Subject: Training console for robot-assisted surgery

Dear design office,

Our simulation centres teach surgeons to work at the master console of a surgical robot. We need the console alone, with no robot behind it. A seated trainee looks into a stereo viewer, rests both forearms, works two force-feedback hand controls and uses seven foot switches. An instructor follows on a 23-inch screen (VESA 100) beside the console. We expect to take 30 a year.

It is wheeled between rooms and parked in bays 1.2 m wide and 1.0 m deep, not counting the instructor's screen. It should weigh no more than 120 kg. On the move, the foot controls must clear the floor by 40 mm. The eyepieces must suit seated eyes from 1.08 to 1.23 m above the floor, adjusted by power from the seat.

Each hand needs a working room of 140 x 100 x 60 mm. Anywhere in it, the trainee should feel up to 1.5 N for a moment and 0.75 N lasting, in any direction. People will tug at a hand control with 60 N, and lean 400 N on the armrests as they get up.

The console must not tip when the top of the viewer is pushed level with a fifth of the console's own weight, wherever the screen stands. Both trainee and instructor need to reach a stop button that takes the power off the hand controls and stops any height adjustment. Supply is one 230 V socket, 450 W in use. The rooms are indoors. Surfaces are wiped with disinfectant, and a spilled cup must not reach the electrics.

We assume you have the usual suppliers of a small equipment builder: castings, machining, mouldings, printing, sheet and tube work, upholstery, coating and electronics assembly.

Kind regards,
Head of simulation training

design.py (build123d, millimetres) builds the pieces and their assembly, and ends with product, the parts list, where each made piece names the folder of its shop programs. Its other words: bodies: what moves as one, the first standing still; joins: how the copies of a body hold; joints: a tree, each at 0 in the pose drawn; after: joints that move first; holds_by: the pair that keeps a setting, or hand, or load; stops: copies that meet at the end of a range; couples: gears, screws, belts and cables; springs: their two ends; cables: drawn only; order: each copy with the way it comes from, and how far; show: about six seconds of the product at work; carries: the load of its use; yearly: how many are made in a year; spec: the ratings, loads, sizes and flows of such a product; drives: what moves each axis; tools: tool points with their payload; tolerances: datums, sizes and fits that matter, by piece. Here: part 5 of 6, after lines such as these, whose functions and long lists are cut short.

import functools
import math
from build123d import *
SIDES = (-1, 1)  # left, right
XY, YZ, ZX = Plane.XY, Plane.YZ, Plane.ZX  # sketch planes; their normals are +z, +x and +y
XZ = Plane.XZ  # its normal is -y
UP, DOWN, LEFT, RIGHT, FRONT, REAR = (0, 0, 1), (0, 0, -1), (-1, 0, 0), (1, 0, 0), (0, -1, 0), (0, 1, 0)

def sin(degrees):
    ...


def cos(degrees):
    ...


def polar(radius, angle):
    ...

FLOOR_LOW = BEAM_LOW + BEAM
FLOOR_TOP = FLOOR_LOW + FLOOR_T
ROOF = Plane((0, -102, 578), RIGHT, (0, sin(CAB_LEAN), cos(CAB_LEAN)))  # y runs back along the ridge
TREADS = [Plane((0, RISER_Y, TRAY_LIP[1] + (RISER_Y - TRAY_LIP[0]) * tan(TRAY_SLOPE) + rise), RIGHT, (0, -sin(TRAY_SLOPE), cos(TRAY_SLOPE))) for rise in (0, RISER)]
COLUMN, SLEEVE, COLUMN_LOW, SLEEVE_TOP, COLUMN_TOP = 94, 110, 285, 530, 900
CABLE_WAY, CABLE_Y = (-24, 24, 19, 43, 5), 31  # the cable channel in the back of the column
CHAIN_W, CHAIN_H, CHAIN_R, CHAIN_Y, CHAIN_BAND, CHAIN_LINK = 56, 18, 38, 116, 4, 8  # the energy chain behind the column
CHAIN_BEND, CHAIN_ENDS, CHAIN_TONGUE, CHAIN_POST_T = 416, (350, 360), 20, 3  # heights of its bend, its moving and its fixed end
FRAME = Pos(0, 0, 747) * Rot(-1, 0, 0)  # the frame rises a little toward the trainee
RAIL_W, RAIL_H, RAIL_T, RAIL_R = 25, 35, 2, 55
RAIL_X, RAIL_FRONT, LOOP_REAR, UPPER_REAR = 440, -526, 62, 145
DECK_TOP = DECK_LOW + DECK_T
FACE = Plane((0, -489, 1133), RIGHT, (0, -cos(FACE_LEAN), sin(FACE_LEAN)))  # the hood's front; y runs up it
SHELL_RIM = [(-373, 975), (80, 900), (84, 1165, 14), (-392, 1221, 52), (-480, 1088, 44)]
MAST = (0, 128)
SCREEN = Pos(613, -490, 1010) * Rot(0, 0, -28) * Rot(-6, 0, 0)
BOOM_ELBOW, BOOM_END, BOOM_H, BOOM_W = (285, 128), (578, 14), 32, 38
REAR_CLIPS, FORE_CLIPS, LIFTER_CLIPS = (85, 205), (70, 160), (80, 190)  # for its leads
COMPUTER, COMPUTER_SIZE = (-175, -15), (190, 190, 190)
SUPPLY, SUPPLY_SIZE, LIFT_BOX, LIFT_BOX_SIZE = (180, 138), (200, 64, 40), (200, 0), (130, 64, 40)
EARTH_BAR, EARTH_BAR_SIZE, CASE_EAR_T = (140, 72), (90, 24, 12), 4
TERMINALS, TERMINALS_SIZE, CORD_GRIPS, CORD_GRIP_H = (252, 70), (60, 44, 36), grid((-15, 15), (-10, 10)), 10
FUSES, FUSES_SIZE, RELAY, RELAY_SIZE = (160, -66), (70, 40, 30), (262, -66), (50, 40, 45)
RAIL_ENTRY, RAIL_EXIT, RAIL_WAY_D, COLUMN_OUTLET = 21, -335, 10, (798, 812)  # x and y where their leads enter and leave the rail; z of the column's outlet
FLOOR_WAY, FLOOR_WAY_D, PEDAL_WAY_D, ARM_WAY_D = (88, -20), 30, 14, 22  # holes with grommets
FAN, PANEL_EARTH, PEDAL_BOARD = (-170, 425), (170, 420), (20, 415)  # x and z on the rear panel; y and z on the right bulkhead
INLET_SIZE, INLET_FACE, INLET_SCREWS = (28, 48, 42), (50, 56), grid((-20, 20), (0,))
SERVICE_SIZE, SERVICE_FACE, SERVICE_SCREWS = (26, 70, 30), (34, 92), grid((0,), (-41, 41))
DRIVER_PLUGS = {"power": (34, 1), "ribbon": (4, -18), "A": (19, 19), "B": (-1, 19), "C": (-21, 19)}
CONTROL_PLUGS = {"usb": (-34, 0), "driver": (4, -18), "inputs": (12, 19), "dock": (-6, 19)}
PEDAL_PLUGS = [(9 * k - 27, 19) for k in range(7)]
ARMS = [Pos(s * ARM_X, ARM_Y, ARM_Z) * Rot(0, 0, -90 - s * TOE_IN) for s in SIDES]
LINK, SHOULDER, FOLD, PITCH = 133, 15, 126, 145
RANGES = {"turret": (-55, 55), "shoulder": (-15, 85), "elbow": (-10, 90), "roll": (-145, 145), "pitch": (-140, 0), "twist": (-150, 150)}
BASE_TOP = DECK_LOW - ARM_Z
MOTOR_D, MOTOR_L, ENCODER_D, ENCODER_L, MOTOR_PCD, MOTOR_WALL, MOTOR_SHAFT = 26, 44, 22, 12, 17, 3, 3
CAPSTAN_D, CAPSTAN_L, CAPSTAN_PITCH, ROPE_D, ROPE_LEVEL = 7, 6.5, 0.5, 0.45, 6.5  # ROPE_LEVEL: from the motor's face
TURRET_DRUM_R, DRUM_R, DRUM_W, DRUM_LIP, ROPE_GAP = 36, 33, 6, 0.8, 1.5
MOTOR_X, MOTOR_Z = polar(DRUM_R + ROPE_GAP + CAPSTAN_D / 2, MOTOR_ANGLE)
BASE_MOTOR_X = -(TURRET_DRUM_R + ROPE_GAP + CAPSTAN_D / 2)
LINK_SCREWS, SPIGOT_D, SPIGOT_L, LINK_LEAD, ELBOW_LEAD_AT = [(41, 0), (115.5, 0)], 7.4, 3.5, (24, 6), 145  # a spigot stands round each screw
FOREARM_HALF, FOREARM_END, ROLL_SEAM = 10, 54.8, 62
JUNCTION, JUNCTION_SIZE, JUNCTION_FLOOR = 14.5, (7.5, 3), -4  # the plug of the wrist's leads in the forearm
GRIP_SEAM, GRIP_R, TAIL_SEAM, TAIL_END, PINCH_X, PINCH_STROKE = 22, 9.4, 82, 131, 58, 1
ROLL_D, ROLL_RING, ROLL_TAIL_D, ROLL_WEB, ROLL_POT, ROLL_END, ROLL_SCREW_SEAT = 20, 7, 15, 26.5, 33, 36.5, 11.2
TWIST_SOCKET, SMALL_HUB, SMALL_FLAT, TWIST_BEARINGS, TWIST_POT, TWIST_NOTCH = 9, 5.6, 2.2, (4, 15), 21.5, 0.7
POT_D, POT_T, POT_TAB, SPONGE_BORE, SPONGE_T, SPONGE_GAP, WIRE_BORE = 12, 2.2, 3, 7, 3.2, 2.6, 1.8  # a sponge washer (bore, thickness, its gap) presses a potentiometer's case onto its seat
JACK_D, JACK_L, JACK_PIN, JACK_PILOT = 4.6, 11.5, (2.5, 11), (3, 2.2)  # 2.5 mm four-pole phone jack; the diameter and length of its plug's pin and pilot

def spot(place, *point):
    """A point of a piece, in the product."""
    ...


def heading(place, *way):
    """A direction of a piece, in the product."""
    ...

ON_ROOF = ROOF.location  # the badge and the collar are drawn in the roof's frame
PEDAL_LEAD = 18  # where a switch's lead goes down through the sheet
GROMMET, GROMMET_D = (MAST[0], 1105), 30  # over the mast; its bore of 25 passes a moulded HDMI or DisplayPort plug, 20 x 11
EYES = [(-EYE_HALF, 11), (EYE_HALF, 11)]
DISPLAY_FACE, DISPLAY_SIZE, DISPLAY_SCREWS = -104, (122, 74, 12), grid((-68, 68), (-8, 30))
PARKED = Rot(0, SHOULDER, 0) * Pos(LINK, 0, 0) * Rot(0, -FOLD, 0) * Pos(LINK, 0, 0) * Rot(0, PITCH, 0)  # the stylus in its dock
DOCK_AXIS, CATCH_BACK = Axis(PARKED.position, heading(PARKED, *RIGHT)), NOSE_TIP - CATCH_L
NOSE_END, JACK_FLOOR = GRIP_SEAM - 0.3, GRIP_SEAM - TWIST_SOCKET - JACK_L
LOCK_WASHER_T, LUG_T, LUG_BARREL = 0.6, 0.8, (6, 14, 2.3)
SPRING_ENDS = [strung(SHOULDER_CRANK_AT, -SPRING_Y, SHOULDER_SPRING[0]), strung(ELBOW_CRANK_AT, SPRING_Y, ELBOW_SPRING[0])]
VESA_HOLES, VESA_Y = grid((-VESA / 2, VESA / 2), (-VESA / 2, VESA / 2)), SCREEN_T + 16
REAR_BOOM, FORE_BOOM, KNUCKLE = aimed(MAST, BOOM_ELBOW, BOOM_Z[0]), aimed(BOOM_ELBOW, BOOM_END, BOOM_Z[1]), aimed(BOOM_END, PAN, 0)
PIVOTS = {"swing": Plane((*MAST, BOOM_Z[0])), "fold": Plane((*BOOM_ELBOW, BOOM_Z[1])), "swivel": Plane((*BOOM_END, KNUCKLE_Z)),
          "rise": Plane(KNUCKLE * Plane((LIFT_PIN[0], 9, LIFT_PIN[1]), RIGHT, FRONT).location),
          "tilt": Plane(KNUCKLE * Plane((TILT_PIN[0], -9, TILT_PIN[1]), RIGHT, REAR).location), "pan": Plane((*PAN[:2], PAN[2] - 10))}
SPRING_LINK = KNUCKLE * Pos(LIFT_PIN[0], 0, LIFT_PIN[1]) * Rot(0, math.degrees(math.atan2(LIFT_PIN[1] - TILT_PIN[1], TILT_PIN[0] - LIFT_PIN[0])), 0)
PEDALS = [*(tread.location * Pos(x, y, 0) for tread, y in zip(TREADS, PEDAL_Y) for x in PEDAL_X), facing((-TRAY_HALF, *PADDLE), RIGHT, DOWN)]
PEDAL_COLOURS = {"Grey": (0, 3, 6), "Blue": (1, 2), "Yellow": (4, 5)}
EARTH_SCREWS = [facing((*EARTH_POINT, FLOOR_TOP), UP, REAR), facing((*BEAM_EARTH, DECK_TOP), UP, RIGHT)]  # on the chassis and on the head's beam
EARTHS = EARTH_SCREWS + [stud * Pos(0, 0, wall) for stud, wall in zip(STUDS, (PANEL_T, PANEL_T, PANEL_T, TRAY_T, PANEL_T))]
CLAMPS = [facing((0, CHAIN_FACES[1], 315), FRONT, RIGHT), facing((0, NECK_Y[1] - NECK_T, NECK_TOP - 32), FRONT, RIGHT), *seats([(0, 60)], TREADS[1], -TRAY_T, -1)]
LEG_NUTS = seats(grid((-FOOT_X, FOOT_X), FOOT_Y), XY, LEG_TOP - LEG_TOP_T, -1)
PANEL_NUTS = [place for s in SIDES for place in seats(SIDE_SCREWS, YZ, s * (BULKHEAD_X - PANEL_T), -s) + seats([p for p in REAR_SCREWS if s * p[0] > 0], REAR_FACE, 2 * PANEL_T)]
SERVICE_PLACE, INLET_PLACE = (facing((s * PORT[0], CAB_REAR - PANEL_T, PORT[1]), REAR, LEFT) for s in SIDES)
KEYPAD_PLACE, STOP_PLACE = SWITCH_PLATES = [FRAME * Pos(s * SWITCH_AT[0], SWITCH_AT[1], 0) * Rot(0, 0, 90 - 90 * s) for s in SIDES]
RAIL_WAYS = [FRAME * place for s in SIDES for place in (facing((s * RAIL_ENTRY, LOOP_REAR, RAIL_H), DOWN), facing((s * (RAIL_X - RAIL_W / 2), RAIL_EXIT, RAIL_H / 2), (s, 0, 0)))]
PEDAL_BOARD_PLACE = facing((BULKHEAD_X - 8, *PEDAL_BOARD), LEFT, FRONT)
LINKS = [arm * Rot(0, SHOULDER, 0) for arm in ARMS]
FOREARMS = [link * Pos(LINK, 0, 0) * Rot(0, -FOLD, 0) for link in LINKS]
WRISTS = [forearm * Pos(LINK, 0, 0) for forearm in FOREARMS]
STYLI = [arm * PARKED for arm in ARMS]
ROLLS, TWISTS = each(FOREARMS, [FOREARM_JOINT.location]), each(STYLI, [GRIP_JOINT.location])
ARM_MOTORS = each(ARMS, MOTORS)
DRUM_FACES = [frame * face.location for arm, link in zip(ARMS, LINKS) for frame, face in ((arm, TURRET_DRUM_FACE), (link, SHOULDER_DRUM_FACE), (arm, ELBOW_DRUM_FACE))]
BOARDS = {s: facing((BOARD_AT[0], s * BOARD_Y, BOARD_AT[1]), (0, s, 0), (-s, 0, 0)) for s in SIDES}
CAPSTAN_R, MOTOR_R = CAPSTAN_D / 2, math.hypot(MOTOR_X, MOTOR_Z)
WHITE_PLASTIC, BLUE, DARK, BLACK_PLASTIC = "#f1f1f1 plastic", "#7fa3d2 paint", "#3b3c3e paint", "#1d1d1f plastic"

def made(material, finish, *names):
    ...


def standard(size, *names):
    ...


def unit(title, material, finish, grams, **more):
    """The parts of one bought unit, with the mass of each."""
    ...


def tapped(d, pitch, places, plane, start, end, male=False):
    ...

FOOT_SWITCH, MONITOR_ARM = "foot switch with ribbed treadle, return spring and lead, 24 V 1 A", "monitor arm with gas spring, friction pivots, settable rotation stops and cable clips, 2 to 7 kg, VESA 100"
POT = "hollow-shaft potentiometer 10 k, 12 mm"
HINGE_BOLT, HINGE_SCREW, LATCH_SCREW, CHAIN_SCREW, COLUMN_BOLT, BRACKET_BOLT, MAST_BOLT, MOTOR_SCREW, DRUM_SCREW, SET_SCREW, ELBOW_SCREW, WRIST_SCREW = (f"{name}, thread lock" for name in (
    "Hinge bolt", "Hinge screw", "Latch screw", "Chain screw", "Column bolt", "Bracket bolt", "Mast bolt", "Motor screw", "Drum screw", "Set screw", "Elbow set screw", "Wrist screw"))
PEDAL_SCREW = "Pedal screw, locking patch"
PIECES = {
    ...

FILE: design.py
    **unit("side-by-side stereo LCD module 2 x 1280 x 1024 with driver, 24 V 8 W", "glass", BLACK_PLASTIC, {"Stereo display": 180}),
    **unit(MONITOR_ARM, "aluminium", "#b3bac4 paint", {"Monitor mast": 260, "Rear boom": 560, "Fore boom": 720, "Boom knuckle": 280, "Boom lifter": 800, "Boom tilter": 150, "VESA head": 230}),
    **unit("monitor 23 inch 24 V 25 W, VESA 100", "ABS", "#3a3b3d plastic", {"Monitor": 2600, "Monitor panel": 400},
           monitor={"threads": tapped(4, 0.7, VESA_HOLES, XZ, -VESA_Y, 12 - VESA_Y)}, panel={"material": "glass", "finish": "#121316 plastic"}),
    **unit("brushed coreless DC motor 26 mm 24 V, 35 mNm/A, 25 mNm, 60 mNm peak, with suppressor and 500-line encoder", "steel", "stainless steel", {"Motor": 105, "Motor rotor": 25},
           motor={"threads": tapped(2.5, 0.45, [(0, s * MOTOR_PCD / 2) for s in SIDES], XY, -5, 0)}),
    **unit(POT, "PPS", BLACK_PLASTIC, {f"{axis} potentiometer{part}": grams for axis in ("Roll", "Pitch", "Twist") for part, grams in (("", 0.4), (" rotor", 0.1))}),
    **unit("magnetic catch 10 x 12, 5 N, with reed contact and two leads", "steel", "zinc steel", {"Dock catch": 5}),
    **unit("keyed six-way socket, 1 mm pitch", "PA6", WHITE_PLASTIC, {"Wrist socket": 0.2}), **unit("keyed six-way plug, 1 mm pitch", "PA6", WHITE_PLASTIC, {"Wrist plug": 0.2}),
    **unit("four-pole phone jack 2.5 mm in a metal barrel 4.6 x 11.5", "brass", "nickel", {"Grip socket": 0.6}), **unit("four-pole phone plug 2.5 mm with a 3 mm pilot", "brass", "nickel", {"Grip plug": 0.4}),
    **unit("hardened dowel pin ISO 8734 2.5 x 16", "bearing steel 100Cr6", "steel", {"Grip stop pin": 0.6}),
    **unit("hardened dowel pin ISO 8734 2.5 x 24", "bearing steel 100Cr6", "steel", {"Stop pin": 0.9}),
    **unit("EPDM sponge washer 7 x 12 x 3.2", "foam", "black rubber", {"Sponge washer": 0.05}),
    **unit("bearing shim 15 x 18, picked from 0.5 to 1.5 in steps of 0.1", "steel", "steel", {"Turret shim": 0.6}),
    **unit("bearing shim 6 x 8, picked from 0.2 to 0.8 in steps of 0.1", "steel", "steel", {"Roll shim": 0.1}),
    **unit("bearing shim 4 x 5.5, picked from 0.2 to 0.8 in steps of 0.1", "steel", "steel", {"Twist shim": 0.05}),
    **unit("grooved pin with neck DIN 1469 C 4 x 16", "steel", "zinc steel", {"Hook pin": 1.5}),
    **unit("pinch push switch with return spring, 2 N, 24 V 50 mA", "PA6", "#55565a plastic", {"Pinch switch": 0.8, "Pinch button": 0.2}),
    **unit("nylon-coated stainless wire rope 7x19, 0.45 mm, with crimped eyes", "stainless steel", "stainless steel", {"Turret rope": 0.3, "Drum rope": 0.3}),
    **unit("nylon-coated stainless wire rope 7x19, 0.9 mm, with two crimped stops, an M2 turnbuckle and a tension spring of 13 N/mm", "stainless steel", "stainless steel", {"Transfer rope": 3}),
    **unit("extension spring 0.6 x 4 x 11, 3 N/mm", "stainless steel", "stainless steel", {"Rope tension spring": 0.4}),
    **unit("serrated lock washer DIN 6798 A M4", "steel", "zinc steel", {"Earth lock washer": 0.2}),
    **unit("crimped ring terminal M4, 1.5 mm2", "copper", "tin", {"Earth lug": 0.8}),
    **unit("earth terminal bar, eight ways", "brass", "brass", {"Earth bar": 110}),
    **unit("covered mains terminal box 250 V 10 A, three poles of four ways, with four cord grips", "PC", "#8b8c8e plastic", {"Mains terminal box": 90}),
    **unit("cable grommet for a 30 mm hole in 2 mm sheet", "rubber", "black rubber", {"Grommet": 3}),
    **unit("cable grommet for a 10 mm hole in 2 mm sheet", "rubber", "black rubber", {"Rail grommet": 0.6}),
    **unit("cable grommet for a 14 mm hole in 3 mm sheet", "rubber", "black rubber", {"Pedal grommet": 1.2}),
    **unit("cable grommet for a 22 mm hole in 6 mm plate", "rubber", "black rubber", {"Beam grommet": 3}),
    **unit("cable grommet for a 30 mm hole in 5 mm plate", "rubber", "black rubber", {"Floor grommet": 4}),
    **unit("self-adhesive flat cable clamp 46 mm with sprung, hinged bar", "PA6", BLACK_PLASTIC, {"Cable clamp": 5}),
    **made("spring steel", "zinc steel", "Balance spring", "Elbow spring"),

    **standard("BEARING 6802", "Turret bearing outer ring", "Turret bearing inner ring"),
    **standard("BEARING 698", "Shoulder bearing outer ring", "Shoulder bearing inner ring"),
    **standard("BEARING 6801", "Elbow bearing outer ring", "Elbow bearing inner ring"),
    **standard("BEARING 686", "Roll bearing outer ring", "Roll bearing inner ring"),
    **standard("BEARING 684", "Twist bearing outer ring", "Twist bearing inner ring", "Pitch bearing outer ring", "Pitch bearing inner ring"),
    **standard("DIN6799 12", "Turret clip"), **standard("DIN6799 5", "Roll clip"), **standard("DIN6799 3.2", "Twist clip"), **standard("ISO7089 M4", "Drum washer"),
    **standard("ISO7380 M3x6", "Pedal board screw"), **standard("ISO7380 M3x10", "Inlet screw"),
    **standard("ISO7380 M4x8", PEDAL_SCREW, HINGE_SCREW, CHAIN_SCREW, "Chain post screw", "Earth screw", "Supply screw", "Bulkhead screw", "Panel screw", "Rear panel screw", "Pad screw", "Keypad screw"),
    **standard("ISO7380 M4x10", "Post screw", "Fan screw", DRUM_SCREW),
    **standard("ISO7380 M4x12", "Computer screw", "Head cover screw", "VESA screw"),
    **standard("ISO7380 M5x16", LATCH_SCREW), **standard("ISO7380 M5x12", HINGE_BOLT), BRACKET_BOLT: {"bought": "ISO7380 M8x16", "finish": "zinc steel"},
    **standard("ISO4762 M2.5x6", MOTOR_SCREW), **standard("ISO4762 M4x12", "Arm bolt"),
    **standard("ISO4762 M6x16", "Beam bolt", MAST_BOLT), **standard("ISO4762 M8x20", COLUMN_BOLT),
    **standard("ISO4026 M3x6", SET_SCREW), **standard("ISO4026 M4x8", ELBOW_SCREW), **standard("ISO10642 M4x8", WRIST_SCREW),
    **standard("TAPPING 2.2x4.5", "Rope anchor screw"), **standard("TAPPING 2.2x6.5", "Fork cap screw"), **standard("TAPPING 2.2x13", "Link screw"), **standard("TAPPING 2.2x16", "Shroud screw"),
    **standard("TAPPING 2.9x9.5", "Board screw", "Badge screw", "Display screw", "Turret screw"), **standard("TAPPING 2.9x13", "Light box screw", "Base cover screw"),
    **standard("TAPPING 2.9x16", "Shell screw"),
    **standard("INSERT M4x8", "Post insert", "Head insert", "Arm insert", "Forearm insert"), **standard("INSERT M3x4", "Hub insert"),
    **standard("CLINCH M4", "Clinch nut", "Leg nut", "Panel nut", "Tray nut", "Pad nut"), **standard("STUD M4x10", "Earth stud"), **standard("STANDOFF M3x8", "Standoff"),
    **standard("ISO10511 M3", "Inlet nut"), **standard("ISO10511 M4", "Earth nut"),
    **standard("ISO2338 4x16", "Nose stop pin"), **standard("ISO2338 5x8", "Keeper pin"), **standard("ORING 34x2", "Lens ring"),
}


# ---------------------------------------------------------------- product: helpers
def copies(name, first, last=None):
    return [f"{name}-{k}" for k in range(first, (last or first) + 1)]


def singles(*names):
    return [f"{name}-1" for name in names]


def joined(how, first, others):
    return [[first, other, how] for other in others]


def hinge(name, on, moves, place, axis, swing=None, **more):
    return {"name": name, "type": "hinge", "on": on, "moves": moves, "at": spot(place, 0, 0, 0), "axis": heading(place, *axis), **({"range": swing} if swing else {}), **more}


def put(names, way=UP, travel=60, frame=Location()):
    return {"put": [names] if isinstance(names, str) else names, "from": heading(frame, *way), "travel": travel}


def first(name):
    return {"put": [name]}


def wound(names):
    return {"put": names, "in_place": "wound"}


def group(name, *steps):
    return {"group": name, "steps": list(steps)}


def way(body, *points, frame=Location()):
    """Points of a cable on one body."""
    return [[body, spot(frame, *point)] for point in points]


def cable(d, *ways, finish="black rubber"):
    return {"d": d, "finish": finish, "through": [stop for stops in ways for stop in stops]}


COLUMN_LEADS = {"keypad": 3, "left usb": 4, "left power": 4, "earth": 3, "display power": 3, "display video": 5, "monitor video": 6, "monitor power": 3,
                "right power": 4, "right usb": 4, "stop": 3}  # they lie side by side, from left to right


def lane(name):
    widths, k = [d + 0.3 for d in COLUMN_LEADS.values()], list(COLUMN_LEADS).index(name)
    return sum(widths[:k]) + (widths[k] - sum(widths)) / 2


def along_chain(x):
    """From the energy chain's fixed end over its bend to its moving end."""
    bend = [(x, CHAIN_Y + u, CHAIN_BEND + v) for u, v in (polar(CHAIN_R, angle) for angle in range(0, 181, 45))]
    return [*way("base", (x, CHAIN_Y + CHAIN_R, CHAIN_ENDS[1] + CHAIN_LINK), *bend[:3]), *way("upper", *bend[3:], (x, CHAIN_Y - CHAIN_R, CHAIN_ENDS[0] + CHAIN_LINK))]


def up_column(name):
    """Up through the clamp on the chain's post, the energy chain, the trough and the column's cable channel."""
    x, fixed, moving = lane(name), CHAIN_Y + CHAIN_R, CHAIN_Y - CHAIN_R
    trough = [(x, (moving + CABLE_Y) / 2 + u, 322 + v) for u, v in (polar((moving - CABLE_Y) / 2, -angle) for angle in range(0, 181, 45))]
    return [*way("base", (x, fixed, 290), (x, fixed, 325)), *along_chain(x), *way("upper", *trough, (x, CABLE_Y, 370), (x, CABLE_Y, COLUMN_OUTLET[0] - 20))]


def column_lead(name, start, *ends, **more):
    """Up the column, and through the clamp in the neck into the head."""
    x = lane(name)
    return cable(COLUMN_LEADS[name], start, up_column(name), way("upper", (x, CABLE_Y, COLUMN_TOP + 15), (x, 39, 963), (x, 39, 986), (x, 22, 1015), (x, -25, DECK_TOP + 12)), *ends, **more)


def rail_lead(name, start, s, *ends):
    """Up the column, out of its back, and inside the armrest's loop to a switch plate."""
    x, level, middle = lane(name), sum(COLUMN_OUTLET) / 2, RAIL_H / 2
    corner = [(RAIL_X - RAIL_R + u, LOOP_REAR - RAIL_R + v, middle) for u, v in (polar(RAIL_R, angle) for angle in (90, 60, 30, 0))]
    inside = [(RAIL_ENTRY, LOOP_REAR, RAIL_H + 8), (RAIL_ENTRY, LOOP_REAR, RAIL_H - 5), (RAIL_ENTRY + 6, LOOP_REAR, middle + 3), (RAIL_ENTRY + 20, LOOP_REAR, middle), (200, LOOP_REAR, middle), *corner,
              (RAIL_X, -150, middle), (RAIL_X + 4, RAIL_EXIT + 25, middle), (RAIL_X + 2, RAIL_EXIT + 6, middle), (RAIL_X - 7, RAIL_EXIT, middle), (RAIL_X - 20, RAIL_EXIT, middle)]
    return cable(COLUMN_LEADS[name], start, up_column(name), way("upper", (x, CABLE_Y + 4, level - 6), (x, 45, level), (x, 56, level - 3)),
                 way("upper", *((s * u, v, w) for u, v, w in inside), frame=FRAME), *ends)


def to_post(name):
    """Along the floor beside the column, to the chain's post."""
    x = lane(name)
    return way("base", (72 + x / 3, 80, 232 - x), (44 + x / 2, 136, 246 - x / 2))


def from_fuses(k):
    return way("base", *((FUSES[0] + 10 * k - 25, FUSES[1] + dy, FLOOR_TOP + z) for dy, z in ((0, FUSES_SIZE[2]), (10, 58))))


def from_relay(k):
    return way("base", *((RELAY[0] + 8 * k - 20, RELAY[1] + dy, FLOOR_TOP + z) for dy, z in ((0, RELAY_SIZE[2]), (10, 72))))


def from_computer(name):
    x = lane(name)
    return way("base", (COMPUTER[0] + COMPUTER_SIZE[0] / 2, 54 - x, 230), (-64, 70 - x, 230), (-52, 105 - x, 234), (x / 2 - 36, 138, 248))


# ---------------------------------------------------------------- product: one haptic arm
DRIVEN = {"turret": (TURRET_DRUM_R, 0.5), "shoulder": (DRUM_R, 0.5), "elbow": (DRUM_R, 0.44)}  # drum radius, and the torque that the controller allows
MOTOR_RATED, MOTOR_PEAK, ROPE_EFFICIENCY = 0.025, 0.06, 0.96


def geared(torque, drum):
    return round(torque * ROPE_EFFICIENCY * (drum + ROPE_D / 2) / (CAPSTAN_R + ROPE_D / 2), 2)


def haptic_arm(k):
    """What the product lists for the left arm (0) or the right arm (1)."""
    side, s = ("left", "right")[k], SIDES[k]
    arm, link, forearm, wrist, stylus = (frames[k] for frames in (ARMS, LINKS, FOREARMS, WRISTS, STYLI))
    motors, rolls, drums = ARM_MOTORS[3 * k:3 * k + 3], (ROLLS[k], TWISTS[k]), DRUM_FACES[3 * k:3 * k + 3]

    def one(name):
        return f"{name}-{k + 1}"

    def some(name, count):
        return copies(name, count * k + 1, count * k + count)

    def of(name):
        return f"{side} {name}"

    def rings(name, count):
        return some(f"{name} bearing outer ring", count), some(f"{name} bearing inner ring", count)

    base, frame, lower, housing, fork, nose, transfer = map(one, ("Arm base frame", "Turret frame", "Forearm", "Roll housing", "Fork", "Nose", "Transfer shaft"))
    link_halves = [one("Link outer half"), one("Link inner half")]
    grip_halves = [one("Left grip half"), one("Right grip half")]
    shells = [one("Link side ball shell"), one("Drum side ball shell")]
    motor, rotor, capstan, spring = (some(name, 3) for name in ("Motor", "Motor rotor", "Capstan", "Rope tension spring"))
    motor_screws, anchors, board_screws = some(MOTOR_SCREW, 6), some("Rope anchor screw", 6), some("Board screw", 8)
    ropes = [one("Turret rope"), *some("Drum rope", 2)]
    wheels = [frame, link_halves[0], one("Elbow drum")]
    (turret_out, turret_in), (hub_out, hub_in), (elbow_out, elbow_in) = rings("Turret", 2), rings("Shoulder", 4), rings("Elbow", 2)
    (roll_out, roll_in), (twist_out, twist_in), (pitch_out, pitch_in) = rings("Roll", 2), rings("Twist", 2), rings("Pitch", 2)
    roll_shaft, shim, roll_clip, pot, pot_rotor = ([one(f"{axis} {name}") for axis in ("Roll", "Twist")] for name in ("shaft", "shim", "clip", "potentiometer", "potentiometer rotor"))
    axle, cap, plug, link_inlay, forearm_inlay = (some(name, 2) for name in ("Wrist axle", "Fork cap", "Ball plug", "Link inlay", "Forearm inlay"))
    sponge, hub_insert, set_screws = (some(name, 2) for name in ("Sponge washer", "Hub insert", SET_SCREW))
    twist_pin = [one("Nose stop pin"), one("Grip stop pin")]
    covers, hooks, springs = [one("Link side base cover"), one("Drum side base cover")], some("Hook pin", 4), [one("Balance spring"), one("Elbow spring")]
    pitch_pot, pitch_rotor = one("Pitch potentiometer"), one("Pitch potentiometer rotor")
    unfolded, splice = {of("shoulder"): 30, of("elbow"): 50}, ROLL_SEAM - ROLL_POT - POT_T  # the leads part at the roll potentiometer's terminals

    def plug_of(name):
        """The mouth of a plug on the driver or the control board, and a point in front of it."""
        board, at = (BOARDS[1], DRIVER_PLUGS[name]) if name in DRIVER_PLUGS else (BOARDS[-1], CONTROL_PLUGS[name])
        return [spot(board, *at, height) for height in (9, 15)]

    def shaft_end(j, *housed):
        """The steps that put the bearings, the shim, the clip and the sensor onto the roll or the twist shaft."""
        return [*(put(list(pair), UP, 40, rolls[j]) for pair in zip(*((roll_out, roll_in), (twist_out, twist_in))[j])),
                put(shim[j], UP, 20, rolls[j]), put(roll_clip[j], LEFT, 20, rolls[j]), *housed, put([pot[j], pot_rotor[j]], UP, 20, rolls[j])]

    def motor_steps(j):
        return [group(of(f"motor {j + 1}"), {"put": [motor[j], rotor[j]]}, put(capstan[j], UP, 15, motors[j])),
                put("@" + of(f"motor {j + 1}"), DOWN, 90, motors[j]), put(motor_screws[2 * j:2 * j + 2], UP, 20, motors[j])]

    def rope_steps(j):
        return [put(spring[j], UP, 12, drums[j]), wound([ropes[j]]), put(anchors[2 * j:2 * j + 2], UP, 12, drums[j])]

    return {
        "hangs": [base, *covers, one("Dock catch"), one("Driver board"), one("Control board"), *board_screws, *some("Arm insert", 4), *some("Arm bolt", 4), *some("Base cover screw", 4),
                  motor[0], *motor_screws[:2], *turret_out, ropes[0]],
        "bodies": {
            of("turret"): [frame, *map(one, ("Turret shaft", "Turret spacer", "Turret shim", "Turret clip")), *some("Turret screw", 3), *turret_in, *motor[1:], *motor_screws[2:], *hub_out[2:], spring[0], *anchors[:2], *ropes[1:],
                           *shells, *some("Shell screw", 2), *plug, *hooks[::2], *springs],
            of("upper link"): [*link_halves, *link_inlay, one("Slot shroud"), one("Shroud screw"), one("Link screw"), *hub_out[:2], *elbow_out, spring[1], *anchors[2:4], one("Transfer rope"), hooks[1]],
            of("transfer drum"): [transfer, *map(one, ("Hub spacer", "Bearing spacer", "Drum washer", DRUM_SCREW)), wheels[2], *hub_in, spring[2], *anchors[4:], hooks[3]],
            of("forearm"): [lower, housing, *map(one, ("Elbow shaft", "Forearm insert", ELBOW_SCREW, WRIST_SCREW, "Wrist socket", "Wrist plug")), *elbow_in, *forearm_inlay, *roll_out, pot[0], sponge[0]],
            of("fork"): [fork, roll_shaft[0], *roll_in, shim[0], roll_clip[0], pot_rotor[0], *pitch_out, pitch_pot, sponge[1], *cap, *some("Fork cap screw", 4)],
            of("nose"): [nose, *axle, *pitch_in, pitch_rotor, *map(one, ("Stop pin", "Keeper pin", "Grip socket", "Grip plug")), *hub_insert, *set_screws, twist_pin[0],
                         roll_shaft[1], *twist_in, shim[1], roll_clip[1], pot_rotor[1]],
            of("grip"): [*grip_halves, one("Grip tail"), *twist_out, pot[1], twist_pin[1], one("Pinch switch")],
            of("pinch button"): [one("Pinch button")],
            **{of(f"{axis} rotor"): [rotor[j], capstan[j]] for j, axis in enumerate(DRIVEN)},
        },
        "joins": [
            # inner rings are pressed on their shafts at the bench, by a sleeve on that ring; outer rings are bonded into their seats; the inserts are melted in
            [one("Turret shaft"), turret_in[0], "press"], *joined("press", transfer, [*hub_in[:2], wheels[2]]), *joined("press", one("Elbow shaft"), elbow_in),
            *joined("press", roll_shaft[0], roll_in), *joined("press", roll_shaft[1], twist_in), *([a, ring, "press"] for a, ring in zip(axle, pitch_in)),
            *joined("glue", base, turret_out), *joined("glue", frame, hub_out[2:]), *joined("glue", link_halves[1], [hub_out[1], elbow_out[1]]),
            *joined("glue", housing, roll_out), *joined("glue", fork, [roll_shaft[0], *pitch_out]), *(pair for half in grip_halves for pair in joined("glue", half, [*twist_out, pot[1]])),
            [*link_halves, "press"], [lower, one("Forearm insert"), "press"], [grip_halves[1], twist_pin[1], "glue"],
            *joined("press", base, some("Arm insert", 4)), *joined("press", nose, hub_insert), *([seat, hook, "press"] for seat, hook in zip((frame, wheels[1], frame, wheels[2]), hooks)),
            [one("Wrist socket"), one("Wrist plug"), "press"], [roll_shaft[1], one("Grip plug"), "glue"], [covers[0], one("Dock catch"), "glue"],
            *([r, c, "glue"] for r, c in zip(rotor, capstan)), *joined("glue", nose, [*axle, one("Stop pin"), one("Keeper pin"), twist_pin[0]]),
            [*grip_halves, "glue"], *joined("glue", one("Grip tail"), grip_halves),
            # the ball's plugs, the inlays and the wrist's socket are stuck on with tape, and peel off
            *([a, b, "glue"] for a, b in zip([*plug, *link_inlay, *forearm_inlay, one("Wrist socket")], [*shells, *link_halves, lower, lower, lower])),
        ],
        "joints": [
            hinge(of("turret"), "upper", of("turret"), arm, UP, RANGES["turret"]),
            hinge(of("shoulder"), of("turret"), of("upper link"), arm, REAR, RANGES["shoulder"]),
            hinge(of("elbow"), of("upper link"), of("forearm"), forearm, REAR, RANGES["elbow"]),
            hinge(of("transfer"), of("upper link"), of("transfer drum"), arm, REAR),
            hinge(of("roll"), of("forearm"), of("fork"), wrist, RIGHT, RANGES["roll"], holds_by="hand", after={**unfolded, of("pitch"): -90}),
            hinge(of("pitch"), of("fork"), of("nose"), wrist, REAR, RANGES["pitch"], holds_by="hand", after=unfolded),
            hinge(of("twist"), of("nose"), of("grip"), stylus, RIGHT, RANGES["twist"], holds_by="hand"),
            {"name": of("pinch"), "type": "slide", "on": of("grip"), "moves": of("pinch button"), "at": spot(stylus, PINCH_X, 0, 0), "axis": heading(stylus, *UP), "range": (0, PINCH_STROKE),
             "holds_by": [one("Pinch switch"), one("Pinch button")]},
            *(hinge(of(f"{axis} rotor"), of("turret") if j else "upper", of(f"{axis} rotor"), motors[j], UP) for j, axis in enumerate(DRIVEN)),
        ],
        "stops": [
            *({"joint": of("roll"), "at": end, "between": [roll_shaft[0], housing]} for end in RANGES["roll"]),
            *({"joint": of("pitch"), "at": end, "between": [one("Stop pin"), fork]} for end in RANGES["pitch"]),
            *({"joint": of("twist"), "at": end, "between": twist_pin} for end in RANGES["twist"]),
        ],
        "couples": [
            {"follows": of("transfer"), "drive": of("elbow"), "between": [transfer, one("Elbow shaft")], "belt": one("Transfer rope")},
            *({"follows": of(f"{axis} rotor"), "drive": of(drive), "between": [capstan[j], wheels[j]], "belt": ropes[j], "crossed": True}
              for j, (axis, drive) in enumerate(zip(DRIVEN, ("turret", "shoulder", "transfer")))),
        ],
        "drives": [{"joint": of(axis), "by": [motor[j], rotor[j]], "rated": geared(MOTOR_RATED, drum), "peak": min(peak, geared(MOTOR_PEAK, drum)), "speed": 300,
                    **({"with": of("shoulder")} if axis == "elbow" else {})} for j, (axis, (drum, peak)) in enumerate(DRIVEN.items())],
        "tools": [{"on": nose, "at": spot(wrist, 0, 0, 0), "payload_kg": 0.05}],
        # With the link 0, 30, 60 and 90 degrees below level, its spring gives 0.24, 0.25, 0.16 and 0 N m against a weight of 0.25, 0.21, 0.12 and 0 (0.31, 0.27, 0.15 and 0 with the payload).
        # With the forearm 60 and 30 degrees up, level and 30 down, its spring gives 0.05, 0.10, 0.14 and 0.13 N m against 0.07, 0.11, 0.12 and 0.09 (0.10, 0.16, 0.18 and 0.15).
        # So a motor holds 0.08 of its rated 0.21 N m at most, and 1 N is left for lasting force feedback.
        "springs": [{"copy": name, "from": [of("turret"), spot(arm, *start)], "to": [of(body), spot(arm, *end)]} for name, body, (start, end) in zip(springs, ("upper link", "transfer drum"), SPRING_ENDS)],
        "cables": [
            # 24 V to the driver board, USB to the control board, and the flat lead between the two
            *(column_lead(of(name), start, way("upper", (s * 60, -82 + 4 * t, DECK_TOP + 12), (s * 200, -122 + 4 * t, DECK_TOP + 10)),
                          way("upper", (-76, 4 * t, BASE_TOP + 24), (-78, 4 * t, BASE_TOP + 8), (-78, 4 * t, BASE_TOP - 4), (-80, 17 * t, 107), (-77, 38 * t, 100), (-66, 53 * t, 97), *plug_of(name)[::-1], frame=arm))
              for t, name, start in ((1, "power", from_relay(3 + k) + to_post(of("power"))), (-1, "usb", from_computer(of("usb"))))),
            cable(1.2, way("upper", *plug_of("ribbon"), (-34, 48, 77), (-54, 41, 77), (-68, 22, 78), (-70, 0, 78), (-68, -22, 78), (-52, -41, 77), (-26, -48, 77), *plug_of("driver")[::-1], frame=arm), finish="grey plastic"),
            # motor and encoder of the turret; of the shoulder and the elbow, through the turret's shaft
            cable(2.4, way("upper", *plug_of("A"), (-47, 49, 113), (-61, 41, 112), (-69, 24, 112), (-66, 5, 112), (BASE_MOTOR_X - ENCODER_D / 2, 0, 112), frame=arm)),
            *(cable(2.4, way("upper", *plug_of("B" if t > 0 else "C"), (14, 50 + 2 * t, 111 + 2 * t), (29, 42, 110 + 2 * t), (37, 25, 111 + 2 * t), (33, 8 + 2 * t, 114 + 2 * t), (10, 2 * t, 114), (-1, 2 * t, 100), frame=arm),
                    way(of("turret"), (-1, 2 * t, 56), (-t, 2.6 * t, 43), (-1.5 * t, 10 * t, 37), (-3 * t, 19 * t, 35), (-t * (MOTOR_X - ENCODER_D / 2), 23 * t, MOTOR_Z), frame=arm)) for t in SIDES),
            *(cable(0.7, way("upper", *((x, y, z + 0.4 * t) for x, y, z in (*plug_of("dock"), (-14, -51, 116), (10, -51, 116), (27, -38, 114), (38, -20, 116), (41, -5, 116.5),
                                                                         *(spot(PARKED, CATCH_BACK - dx, 0, 0) for dx in (5, 0)))), frame=arm), finish="grey plastic") for t in SIDES),
            # The wrist's potentiometers and the pinch switch: six cores through the link to the plug in the forearm, then four on through every hollow pivot to the grip's socket in the nose,
            # and three wires to the pitch. The six cores cross the shoulder in a loop inside the ball. Each lead is laid in before its housing is closed; where it passes a bore, its crimped contacts go through bare and are then pushed into their plug.
            cable(1.2, way("upper", *plug_of("inputs"), (8, -48, 112), (27, -41, 110), (36, -24, 109), (30, -5, 110), (9, 0, 109), (2.4, 0, 100), frame=arm),
                  way(of("turret"), (2.4, 0, 56), (1.5, 0, 44), (0, 0, 34), (0, 0, 26), (3.7, 0, 20.5), (33, 0, 8.2), (40, 0.5, 5.2), (46, 2, -1.5), (48, 3, -10), (45, 2.5, -17), (39.5, 1, -18), (35.5, -1, -13.5), frame=arm),
                  way(of("upper link"), (34, -4, 3), (28, -5.5, 5.5), (24.8, -8.5, 6), (24, -13, 6), (27, -19, 3), (32, -24, 5), (41, -25.5, 7.5), (66, -25.5, 8), (92, -25, 8.5), (114, -26.3, 8.5),
                      *((LINK + r * cos(ELBOW_LEAD_AT), y, r * sin(ELBOW_LEAD_AT)) for r, y in ((14, -27.8), (10, -28.5), (4, -28.5), (1.1, -27.4), (0, -24.9))), frame=link),
                  way(of("forearm"), (0, -20, 0), (0, -4, 0), *((3.6 - u, 2.2 + v, 0) for u, v in (polar(3.6, a) for a in (0, 45, 90))), (JUNCTION - JUNCTION_SIZE[0] / 2, 5.6, 0), frame=forearm), finish="grey plastic"),
            cable(1.2, way(of("forearm"), (JUNCTION + JUNCTION_SIZE[0] / 2, -2, 0), (22.5, -1, 0), (splice, 0, 0), frame=forearm), finish="grey plastic"),
            cable(0.8, way(of("forearm"), (splice, -0.45, 0), frame=forearm),
                  way(of("fork"), *((x, y, 0) for x, y in ((-80, -0.45), (-59, -0.45), (-52, -1), (-42, -6.9), (-29, -14.6), (-17, -15.7), (-7.5, -16.3), (-5, -17.4), (-3.6, -18.8), (-2, -19.2))), frame=wrist),
                  way(of("nose"), (-0.3, -18.5, 0), (0.4, -16.8, 0), (0, -12, 0), (-0.3, -3.5, 0), (-0.7, -1.6, 0), (0.1, -0.4, 0), (JACK_FLOOR, 0, 0), frame=stylus), finish="grey plastic"),
            cable(0.8, way(of("nose"), (GRIP_SEAM - TWIST_SOCKET + JACK_PILOT[1], 0, 0), (GRIP_SEAM + TWIST_POT + POT_T, 0, 0), frame=stylus), finish="grey plastic"),
            *(cable(0.4, way(of("forearm"), (splice, dy, dz), frame=forearm),
                    way(of("fork"), *((x, y + dy, dz) for x, y in ((-80, 0), (-59, 0), (-52, 0.8), (-42, 6.5), (-29, 14.2), (-17, 15.3), (-POT_D / 2, 15.9))), frame=wrist), finish="grey plastic")
              for dy, dz in ((0.25, -0.45), (0.55, 0), (0.25, 0.45))),
            *(cable(0.45, way(of("grip"), (GRIP_SEAM + TWIST_POT + POT_T, 0, 3 * t), (GRIP_SEAM + TWIST_POT + 6, 0, 1.8 * t), (PINCH_X - 4, 0, t), frame=stylus), finish="grey plastic") for t in SIDES),
        ],
        "order": [
            group(of("grip half"), first(grip_halves[1]), put(twist_pin[1], LEFT, 20, stylus)),
            group(of("grip"), first(roll_shaft[1]), *shaft_end(1), put(one("Grip plug"), DOWN, 10, rolls[1]), put(grip_halves[0], FRONT, 25, stylus),
                  put([one("Pinch switch"), one("Pinch button")], REAR, 25, stylus), put("@" + of("grip half"), REAR, 25, stylus), put(one("Grip tail"), RIGHT, 20, stylus)),
            group(of("nose"), first(nose), put(hub_insert[0], UP, 10, stylus), put(hub_insert[1], DOWN, 10, stylus), put(one("Keeper pin"), LEFT, 15, stylus),
                  put([one("Grip socket"), twist_pin[0]], RIGHT, 25, stylus), put(set_screws[1], DOWN, 12, stylus)),
            group(of("roll"), first(roll_shaft[0]), *shaft_end(0, put(housing, UP, 45, rolls[0])), put(sponge[0], UP, 10, rolls[0])),
            group(of("wrist"), first(fork), put("@" + of("nose"), DOWN, 40, wrist),
                  *(step for j, t in enumerate(SIDES) for step in (put(axle[j], (0, t, 0), 25, wrist), put([pitch_out[j], pitch_in[j]], (0, t, 0), 20, wrist))),
                  put("@" + of("roll"), LEFT, 20, wrist), put([pitch_pot, pitch_rotor], REAR, 15, wrist), put(sponge[1], REAR, 10, wrist), put(one("Stop pin"), FRONT, 35, wrist),
                  *(step for j, t in enumerate(SIDES) for step in (put(cap[j], (0, t, 0), 10, wrist), put(some("Fork cap screw", 4)[2 * j:2 * j + 2], (0, t, 0), 12, wrist)))),
            group(of("forearm"), first(lower), put(one("Forearm insert"), UP, 15, forearm), put(forearm_inlay[0], FRONT, 15, forearm), put("@" + of("wrist"), RIGHT, 40, forearm),
                  put(one(WRIST_SCREW), UP, 15, forearm), put(one("Wrist socket"), REAR, 20, forearm), put("@" + of("grip"), RIGHT, 25, stylus), put(set_screws[0], UP, 12, stylus)),
            *(group(of(title), first(name), put([outer[0], inner[0]], FRONT, 15, link), put([outer[1], inner[1]], REAR, 60, link))
              for title, name, outer, inner in (("transfer shaft", transfer, hub_out, hub_in), ("elbow shaft", one("Elbow shaft"), elbow_out, elbow_in))),
            group(of("link drum"), first(link_halves[0]), put(hooks[1], FRONT, 15, link)),
            # the transfer rope is laid in slack, and drawn tight through the link's window once the link is closed
            group(of("link"), first(link_halves[1]), put(["@" + of("transfer shaft"), "@" + of("elbow shaft")], FRONT, 80, link), wound([one("Transfer rope")]), put("@" + of("link drum"), FRONT, 25, link),
                  put(one("Link screw"), REAR, 25, link), put(link_inlay[0], FRONT, 10, link), put(link_inlay[1], REAR, 10, link), put(one("Slot shroud"), REAR, 100, link),
                  put(one("Shroud screw"), REAR, 25, link), put(one("Hub spacer"), REAR, 70, link)),
            group(of("turret"), first(frame), put(hooks[0], FRONT, 15, arm), put(hooks[2], REAR, 15, arm), put([hub_out[2], hub_in[2]], FRONT, 40, arm), *motor_steps(1), *motor_steps(2),
                  put(one("Turret shaft"), UP, 20), put(some("Turret screw", 3), UP, 60), put([turret_out[0], turret_in[0]], UP, 45), put(one("Turret spacer"), UP, 40)),
            group(of("drum"), first(wheels[2]), put(hooks[3], REAR, 15, arm)),
            group(of("dock"), first(covers[0]), put(one("Dock catch"), REAR, 15, arm)),
            group(of("arm"), first(base), put(some("Arm insert", 4), UP, 15), *motor_steps(0),
                  put(one("Driver board"), REAR, 60, arm), put(board_screws[4:], REAR, 60, arm), put(one("Control board"), FRONT, 60, arm), put(board_screws[:4], FRONT, 60, arm),
                  put("@" + of("turret"), DOWN, 60), put([turret_out[1], turret_in[1]], UP, 50), put(one("Turret shim"), UP, 45), put(one("Turret clip"), LEFT, 10, arm), *rope_steps(0), put("@" + of("link"), FRONT, 130, arm),
                  put(one("Bearing spacer"), REAR, 40, arm), put([hub_out[3], hub_in[3]], REAR, 30, arm), put("@" + of("drum"), REAR, 30, arm), put(one("Drum washer"), REAR, 15, arm),
                  put(one(DRUM_SCREW), REAR, 20, arm), *rope_steps(1), *rope_steps(2),
                  put(springs[0], FRONT, 8, arm), put(springs[1], REAR, 8, arm),  # each is stretched, and its hooks go over the pins' heads
                  put(shells[0], FRONT, 90, arm), put(shells[1], REAR, 90, arm), put(some("Shell screw", 2), REAR, 60, arm), put(plug[0], FRONT, 30, arm), put(plug[1], REAR, 30, arm),
                  {"put": ["@" + of("forearm")], "path": [heading(arm, 0, 17, 0), heading(arm, 110, 0, 0)]}, put(one(ELBOW_SCREW), UP, 15, forearm), put(one("Wrist plug"), REAR, 20, arm), put(forearm_inlay[1], REAR, 15, arm),
                  put("@" + of("dock"), FRONT, 90, arm), put(covers[1], REAR, 90, arm), put(some("Base cover screw", 4), UP, 20)),
        ],
    }


HANDS = [haptic_arm(k) for k in range(2)]


def of_arms(word):
    return [item for hand in HANDS for item in hand[word]]

# ---------------------------------------------------------------- product: console
PEDAL_CAPS = [name for _, name in sorted((k, f"{colour} pedal-{n}") for colour, places in PEDAL_COLOURS.items() for n, k in enumerate(places, 1))]
PEDAL_BASES = [cap.replace("-", " base-") for cap in PEDAL_CAPS]
PEDAL_NAMES = ["camera", "left coagulate", "right coagulate", "clutch", "left cut", "right cut", "swap"]
BOOM = dict(zip(PIVOTS, singles("Rear boom", "Fore boom", "Boom knuckle", "Boom lifter", "Boom tilter", "VESA head")))
BOOM_BEFORE = dict(zip(PIVOTS, ["Monitor mast-1", *BOOM.values()]))
BOOM_BODIES = {"Monitor mast-1": "upper", **{name: f"monitor {pivot}" for pivot, name in BOOM.items()}}
LEGS = [[f"Leg sole-{k + 1}", f"{side} leg skirt-1", f"{side} leg top-1"] for k, side in enumerate(("Left", "Right"))]
CROSS_TUBES = singles("Front cross tube", "Rear cross tube")
ROOF_UP, FACE_OUT = tuple(ROOF.z_dir), tuple(FACE.z_dir)
FACE_IN = tuple(-FACE.z_dir)


def sided(k, *names):
    return [f"{('Left', 'Right')[k]} {name}-1" for name in names]


def clinched(title, sheet, nuts, places, *fittings):
    """A sheet with its clinch nuts, and the steps that fit it out."""
    return group(title, first(sheet), *(put(name, UP, 10, place) for name, place in zip(nuts, places)), *fittings)


def ported(k, name):
    """The steps that screw the service panel or the inlet to its bulkhead."""
    return [put(name, REAR), put(copies("Inlet screw", 2 * k + 1, 2 * k + 2), REAR, 20), put(copies("Inlet nut", 2 * k + 1, 2 * k + 2), FRONT)]


def earth_point(k):
    """The copies of the k-th of EARTHS, in the order they go on."""
    stud = k + 1 - len(EARTH_SCREWS)
    stack = [f"Earth lock washer-{k + 1}", f"Earth lug-{k + 1}"]
    return [f"Earth stud-{stud}", *stack, f"Earth nut-{stud}"] if stud > 0 else [*stack, f"Earth screw-{k + 1}"]


def earthed(k):
    return [put(name, DOWN if "stud" in name else UP, 15, EARTHS[k]) for name in earth_point(k)]


def head_covers(name, lug):
    """The left and the right one of a pair of covers, each with two blocks."""
    return [step for k, s in enumerate(SIDES) for lugs in [(4 * k + lug, 4 * k + lug + 1)] for step in (
        group(f"{name} {k + 1}", first(*sided(k, name)), put(copies("Cover block", *lugs), (-s, 0, 0), 200), put(copies("Head insert", *lugs), DOWN, 100)),
        put(f"@{name} {k + 1}", (s, 0, 0), 300), put(copies("Head cover screw", *lugs), DOWN, 30))]


ORDER = [
    first("Floor plate-1"), group("front tube", first(CROSS_TUBES[0]), put("Hinge bar-1", RIGHT, 700)), put(["@front tube", CROSS_TUBES[1]], DOWN),
    *(step for k, (sole, skirt, top) in enumerate(LEGS) for step in (
        group(f"leg {k + 1}", first(sole), put([f"Toe block-{k + 1}", f"Castor pad-{k + 1}"], UP, 20), put(skirt, UP, 120)), put(f"@leg {k + 1}", (SIDES[k], 0, 0), 200),
        clinched(f"leg top {k + 1}", top, copies("Leg nut", 3 * k + 1, 3 * k + 3), LEG_NUTS[3 * k:]), put(f"@leg top {k + 1}", UP, 80))),
    put("Floor grommet-1", DOWN, 15),
    group("tray", first("Pedal tray-1"), put("Left cheek-1", LEFT, 30), put("Right cheek-1", RIGHT, 30), put("Latch plate-1", LEFT, 30), put("Latch plate-2", RIGHT, 30),
          put(copies("Tray nut", 1, 4), FRONT, 10), *earthed(5),
          put([*copies("Tray skid", 1, 3), "Cable clamp-3"], DOWN, 20), put([*copies("Hinge plate", 1, 2), *copies("Hinge leaf", 1, 2)], REAR, 20), put(copies(HINGE_SCREW, 1, 4), REAR, 20),
          *(step for k, pedal in enumerate(PEDALS) for step in (
              put(f"Pedal grommet-{k + 1}", DOWN, 10, pedal), put([PEDAL_BASES[k], PEDAL_CAPS[k]], UP, 40, pedal), put(copies(PEDAL_SCREW, 2 * k + 1, 2 * k + 2), DOWN, 30, pedal)))),
    put("@tray", FRONT, 500), put(copies(HINGE_BOLT, 1, 4), FRONT, 30),
    *(put([f"Latch body-{k}", f"Latch pin-{k}"], (s, 0, 0), 20) for k, s in enumerate(SIDES, 1)), put(copies(LATCH_SCREW, 1, 8), DOWN, 20),
    *(put([f"Castor {part}-{k}" for part in ("stem", "body", "wheels")], DOWN, 30) for k in range(1, 5)),
    put(singles("Column sleeve", "Column tube")), put(copies(COLUMN_BOLT, 1, 4), DOWN, 80), put("Chain moving end-1", UP, 30), put(copies(CHAIN_SCREW, 1, 2), REAR, 20),
    group("post", first("Chain post-1"), put("Cable clamp-1", FRONT, 20)), put("@post", REAR, 60), put(copies("Chain post screw", 1, 2), UP, 20),
    put("Chain fixed end-1", UP, 30), put(copies(CHAIN_SCREW, 3, 4), REAR, 20),
    put(singles("Computer", "Power supply", "Lift controller", "Earth bar", "Mains terminal box", "Fuse block", "Stop relay")), put(copies("Computer screw", 1, 4), DOWN, 80), put(copies("Supply screw", 1, 12)), *earthed(0),
    clinched("bulkhead 1", "Left bulkhead-1", copies("Panel nut", 1, 7), PANEL_NUTS, *ported(0, "Service panel-1")),
    clinched("bulkhead 2", "Right bulkhead-1", copies("Panel nut", 8, 14), PANEL_NUTS[7:], put(copies("Standoff", 1, 4), RIGHT, 20), *earthed(6), *ported(1, "Mains inlet-1"),
             put("Pedal board-1", LEFT, 20), put(copies("Pedal board screw", 1, 4), LEFT, 40)),
    put(["@bulkhead 1", "@bulkhead 2"]), put(copies("Bulkhead screw", 1, 6)), group("front", first("Front panel-1"), *earthed(3)), put("@front", FRONT, 100),
    group("roof", first("Roof panel-1"), *earthed(4), put(singles("Badge", "Column collar"), ROOF_UP), put(copies("Badge screw", 1, 6), DOWN, 40, ON_ROOF)), put("@roof", UP, 450),
    *(step for k, s in enumerate(SIDES) for step in (
        put(copies("Panel screw", 5 * k + 1, 5 * k + 5), (s, 0, 0), 30),
        group(f"end {k + 1}", first(*sided(k, "end cover")), put(copies("Cover post", 2 * k + 1, 2 * k + 2), (-s, 0, 0), 140), put(copies("Post insert", 2 * k + 1, 2 * k + 2), (-s, 0, 0), 20)),
        put(f"@end {k + 1}", (s, 0, 0), 200), {"put": copies("Post screw", 2 * k + 1, 2 * k + 2), "path": [(-50 * s, 0, 0), (0, 300, 0)]})),
    group("rear", first("Rear panel-1"), *earthed(2), put("Fan-1", FRONT), put(copies("Fan screw", 1, 4), REAR, 20)),
    put("@rear", REAR, 80), put(copies("Rear panel screw", 1, 4), REAR, 20),

    group("armrest", first("Armrest loop-1"), put(copies("Column bracket", 1, 2), UP, 60, FRAME), put("Shelf-1", UP, 20, FRAME), put("Upper rail-1", UP, 100, FRAME), put(copies("Switch plate", 1, 2), DOWN, 20, FRAME),
          *(put(f"Rail grommet-{k}", DOWN, 10, place) for k, place in enumerate(RAIL_WAYS, 1)), put("Lift keypad-1", UP, 40, FRAME), put(copies("Keypad screw", 1, 2), UP, 40, FRAME),
          put(singles("Stop switch", "Stop button"), UP, 60, FRAME), put("Stop switch nut-1", DOWN, 30, FRAME),
          *(group(f"pad {k + 1}", first(f"Pad plate-{k + 1}"), put(copies("Pad nut", 2 * k + 1, 2 * k + 2), UP, 10, FRAME), put(sided(k, "arm pad"), UP, 50, FRAME)) for k in range(2)),
          put(["@pad 1", "@pad 2"], UP, 50, FRAME), put(copies("Pad screw", 1, 4), DOWN, 50, FRAME)),
    put("@armrest", UP, 200), put(copies("Bracket shim", 1, 2), FRONT, 100, FRAME), *({"put": copies(BRACKET_BOLT, 4 * k + 1, 4 * k + 4), "path": [(30 * s, 0, 0), (0, -150, 0), (0, 0, 200)]} for k, s in enumerate(SIDES)),
    group("neck", first("Neck foot-1"), put("Neck tube-1"), put("Neck flange-1")), put("@neck"), put(copies(COLUMN_BOLT, 5, 8), UP, 140),
    {"put": ["Cable clamp-2"], "path": [(0, -10, 0), (0, 0, 60)]},
    *of_arms("order"),
    group("hood", first("Hood-1"), put("Hood cheek-1", LEFT, 20), put("Hood cheek-2", RIGHT, 20), put(copies("Cover block", 9, 12), DOWN, 30), put(copies("Head insert", 9, 12), DOWN, 30),
          group("eyepieces", first("Eyepiece plate-1"), put(copies("Lens", 1, 2), FACE_IN, 30), put(copies("Lens ring", 1, 2), FACE_IN, 30)),
          put(["@eyepieces", "Forehead pad-1"], FACE_OUT), {"put": ["Light box-1"], "path": [tuple(-FACE.z_dir * 24), (0, 120, 0), (0, 0, -200)]}, put(copies("Light box screw", 1, 4), FACE_IN, 90),
          {"put": ["Stereo display-1"], "path": [tuple(-FACE.z_dir * 10), (0, 0, -120)]}, put(copies("Display screw", 1, 4), FACE_IN, 20)),
    group("head", first("Head beam-1"), put(copies("Beam grommet", 1, 2), UP, 15), *earthed(1), put(["@left arm", "@right arm"], DOWN, 20), put(copies("Arm bolt", 1, 8), UP, 20),
          put("@hood", UP, 30), put(copies("Head cover screw", 9, 12), DOWN, 30), *head_covers("head shell", 1), *head_covers("pod", 3)),
    put("@head", UP, 220), put(copies("Beam bolt", 1, 6), UP, 30),
    group("lid", first("Head lid-1"), put(copies("Clinch nut", 1, 2), UP, 10), put("Grommet-1", REAR, 10)), put("@lid", REAR, 250), put(copies("Head cover screw", 13, 14), DOWN, 30),
    put(["Monitor mast-1", *BOOM.values()], UP, 300), put(copies(MAST_BOLT, 1, 4), UP, 20),
    put(singles("Monitor", "Monitor panel"), FRONT, 100, SCREEN), put(copies("VESA screw", 1, 4), REAR, 20, SCREEN),
]

# Rails: 230 V, 2.7 A at most, from the switched, fused inlet to the terminal box, and through its cord grips to the computer, the 24 V supply and the lift controller.
# Each of the inlet's three tabs takes one wire. Its earth goes to a screw of its own in the chassis; from the earth bar, screwed to the bare chassis, earth goes to the terminal box,
# the front, roof and rear panels, the right bulkhead, the tray and the head's beam. The rear panel's earth and its fan's lead hang in loops of 300 mm, so that it can be stood aside.
# 24 V 8 A from the supply to the fuse block, and from there to the monitor (2 A fuse), the stereo display, the fan and the stop relay's coil (1 A each), and through two contacts of that
# relay to the driver boards (4 A each). A stalled motor at its 1.7 A peak takes 23 W, so a board draws 2.9 A at most, and all loads together 7.3 A.
# The stop button on the armrest frame drops the relay: that takes the 24 V off both arms, and its third contact opens the lift controller's stop input.
# 5 V 0.5 A by USB to each control board and the pedal board. Each arm's three motors hang on the three bridges of its driver board, which limit them to 1.7 A and report their
# current; the control board regulates it and sums up the winding's heat, and a resettable fuse in each motor's lead backs that up. The encoders, the three potentiometers, the pinch
# switch and the dock's reed contact, which zeroes the encoders, go to the control board. The bridges sleep whenever its controller is reset, as by its watchdog.
# Each foot switch has its own plug on the pedal board; the column's motor and the keypad on the armrest frame go to the lift controller; the service panel goes to the computer.
COMPUTER_BACK = COMPUTER[1] + COMPUTER_SIZE[1] / 2


def to_lug(k, body="base"):
    return way(body, (30, 0, 10), (LUG_BARREL[1], 0, 3), frame=EARTHS[k])


def from_bar(k):
    return way("base", *((EARTH_BAR[0] + 11 * k - 38, EARTH_BAR[1], FLOOR_TOP + z) for z in (EARTH_BAR_SIZE[2], 60)))


def from_grip(k, aside=0):
    (u, v), top = CORD_GRIPS[k], FLOOR_TOP + TERMINALS_SIZE[2]
    return way("base", *((TERMINALS[0] + u + aside, TERMINALS[1] + v, top + z) for z in (0, CORD_GRIP_H, 32)))


def from_inlet(u, v):
    return way("base", *((u, v, -INLET_SIZE[2] - z) for z in (0, 18)), frame=INLET_PLACE)


def to_display(x):
    return way("upper", (x, -120, DECK_TOP + 25), (x, -330, DECK_TOP + 25), FACE.from_local_coords((4 * x, EYES[0][1], DISPLAY_FACE - DISPLAY_SIZE[2])))


def to_monitor(side):
    """Through the lid's grommet, in a loose loop over the mast, and from clip to clip along the monitor's arm, with a loop at each pivot; the last one hangs under the tilt and the pan."""
    (x, z), rear = GROMMET, SHELL_RIM[2][0]
    stages = [("upper", Location(), RIGHT, ((x, 10, z - 35), (x, rear - 25, z - 3), (x, rear, z), (x - 4, MAST[1] - 20, z + 6))),
              ("monitor swing", REAR_BOOM, REAR, ((-4, 16, 84), (18, 28, 80), (42, 14, 52), *((u + du, 0, BOOM_H + 5.5) for u in REAR_CLIPS for du in (-10, 10)), (252, 26, 42), (282, 46, 46))),
              ("monitor fold", FORE_BOOM, UP, ((20, 46, 16), *((u + du, BOOM_W / 2 + 5.5, BOOM_H / 2) for u in FORE_CLIPS for du in (-10, 10)), (260, 28, 18), (310, 42, 30), (344, 36, 66))),
              ("monitor rise", SPRING_LINK, UP, ((10, 48, -4), *((u + du, 25.5, 0) for u in LIFTER_CLIPS for du in (-10, 10)), (235, 28, -5), (275, 30, -45), (315, 28, -100))),
              ("monitor pan", SCREEN, UP, ((-50, VESA_Y + 140, -105), (-56, VESA_Y + 100, -122), (-76, VESA_Y + 68, -102), (-88, VESA_Y + 46, -70), (-90, VESA_Y + 24, -60), (-90, VESA_Y, -60)))]
    return [stop for body, frame, aside, points in stages for stop in way(body, *(Vector(point) + Vector(aside) * side for point in points), frame=frame)]


def from_tray(lane):
    """Through the clamp under the tray and the floor's grommet."""
    x, y = FLOOR_WAY[0] + 3.1 * (lane % 4) - 4.6, FLOOR_WAY[1] + 4 * (lane // 4) - 2
    return [*way("tray", *((3.2 * lane - 11, along, 4) for along in (18, 9, -9, -16)), (3.2 * lane, -30, 18), frame=CLAMPS[2]), *way("base", (x - 20, -65, 80), (x, y - 4, 120), (x, y, FLOOR_LOW - 5), (x, y, FLOOR_TOP + 15))]


def from_pedal(k):
    x = spot(PEDALS[k], 0, 0, 0)[0]
    if k // 3 == 1:
        return way("tray", (0, PEDAL_LEAD, 2.5), (0, PEDAL_LEAD, -7), (-math.copysign(10, x), PEDAL_LEAD - 4, -15), (-0.7 * x, -20, -16), frame=PEDALS[k])
    return [*way("tray", (0, PEDAL_LEAD, 2.5), (0, PEDAL_LEAD, -7), (0, PEDAL_LEAD + 14, -14), frame=PEDALS[k]),
            *way("tray", *([(-299, -215, 28), (-270, -205, 24)] if k == 6 else []), (0.4 * x, -205, 28), (3.2 * k - 11, -186, 62))]


CABLES = [
    *(cable(2.8, from_inlet(-7 * s, 12), way("base", (270 + 4 * s, 92, 290)), from_grip(3, 1.5 * s)[::-1], finish=shade) for s, shade in zip(SIDES, ("brown plastic", "blue plastic"))),
    cable(6, from_grip(1), way("base", (248, 100, 256), (285, 116, 250), (304, 130, 225), (300, 138, 200), (SUPPLY[0] + SUPPLY_SIZE[0] / 2, SUPPLY[1], 192))),
    cable(6, from_grip(2), way("base", (268, 42, 256), (276, 14, 246), (288, -4, 218), (283, -8, 197), (LIFT_BOX[0] + LIFT_BOX_SIZE[0] / 2, -8, 192))),
    cable(6, from_grip(0), way("base", (222, 72, 264), (180, 118, 276), (120, 160, 275), (50, 175, 265), (-40, 175, 265), (-90, 150, 290), (-105, 110, 308), (-105, COMPUTER_BACK, 310))),
    *(cable(3, *ways, finish="green plastic") for ways in (
        [from_inlet(0, -12), way("base", (290, 100, 270), (302, 80, 215)), to_lug(0)],
        [from_bar(1), way("base", (150, 20, 330), (70, -85, 450)), to_lug(3)],
        [from_bar(2), way("base", (150, 80, 420), (135, 72, 505)), to_lug(4)],
        [from_bar(3), way("base", (134, 44, 255), (110, -5, 235)), from_tray(7)[::-1], way("tray", (-60, 22, -20), frame=TREADS[1].location), to_lug(5, "tray")],
        [from_bar(4), way("base", (146, 100, 380), (150, 122, 420), (156, 140, 385), (160, 140, 305), (166, 154, 286), (170, 168, 310)), to_lug(2)],
        [from_bar(5), way("base", (200, 100, 320), (290, 140, 360)), to_lug(6)],
        [from_bar(6), way("base", (190, 70, 236), (206, 70, 204), (TERMINALS[0] - TERMINALS_SIZE[0] / 2, TERMINALS[1], 192))])),
    cable(6, way("base", (LIFT_BOX[0] - LIFT_BOX_SIZE[0] / 2, 22, 195), (100, 22, 200), (SLEEVE / 2, 22, 205))),
    column_lead("earth", from_bar(0) + to_post("earth"), way("upper", (-50, -40, DECK_TOP + 18)), to_lug(1, "upper"), finish="green plastic"),
    cable(6, way("base", (SUPPLY[0] - SUPPLY_SIZE[0] / 2, 118, 190), (62, 100, 190), (68, 50, 185), (106, 10, 192), (110, -45, 190), (FUSES[0] - FUSES_SIZE[0] / 2, FUSES[1], 185))),
    *(cable(4, from_fuses(3 + k), from_relay(k)[::-1]) for k in range(3)),
    cable(3, way("base", (RELAY[0], RELAY[1] + RELAY_SIZE[1] / 2, 195), (RELAY[0] - 8, -LIFT_BOX_SIZE[1] / 2, 195))),
    cable(3, from_fuses(0), way("base", (90, 80, 265), (50, 168, 330), (10, 176, 385), (-40, 172, 440), (-56, 150, 420), (-62, 128, 300), (-70, 140, 274), (-76, 164, 300), (-84, 172, 400), (FAN[0] + 60, 172, FAN[1]))),
    cable(4, way("base", (-120, COMPUTER_BACK, 330), (-112, 130, 336), (-40, 175, 345), (40, 175, 350), (120, 110, 385), (240, 62, 410), *(spot(PEDAL_BOARD_PLACE, *CONTROL_PLUGS["usb"], z) for z in (24, 9)))),
    *(cable(d, way("base", (0, v, -SERVICE_SIZE[2]), (-4, v, -SERVICE_SIZE[2] - 24), frame=SERVICE_PLACE),
            way("base", (-244, 124, 290 + v), (-214, 136, 266 + v), (-190, 112, 254 + v), (-188, COMPUTER_BACK, 252 + v))) for d, v in ((3, 24), (5, 2), (5, -21))),
    column_lead("display video", from_computer("display video"), to_display(0)), column_lead("display power", from_fuses(1) + to_post("display power"), to_display(-6)),
    column_lead("monitor video", from_computer("monitor video"), to_monitor(2)), column_lead("monitor power", from_fuses(2) + to_post("monitor power"), to_monitor(-3)),
    rail_lead("keypad", way("base", (LIFT_BOX[0] - 50, LIFT_BOX_SIZE[1] / 2, 195), (130, 52, 215)) + to_post("keypad"), -1, way("upper", (27, -52, 14), (28, -20, 7), (23, -4, 5), (13, 0, 5), frame=KEYPAD_PLACE)),
    rail_lead("stop", from_relay(5) + to_post("stop"), 1, way("upper", (22, 60, 8), (14, 46, -14), (8, 22, -21), (0, 10, -20), frame=STOP_PLACE)),
    *(cable(3, from_pedal(k), from_tray(k), way("base", (95 + 4 * k, -10, 260), (220, 32 - 6 * k, 410), *(spot(PEDAL_BOARD_PLACE, *at, z) for z in (26, 9)))) for k, at in enumerate(PEDAL_PLUGS)),
    *of_arms("cables"),
    *(cable(CHAIN_BAND, along_chain(s * (CHAIN_W - CHAIN_BAND) / 2), finish=BLACK_PLASTIC) for s in SIDES),  # the energy chain's links are drawn as its two side bands
]

product = {
    "name": "Robotic surgery simulator console",
    "yearly": 30,
    "pieces": PIECES,
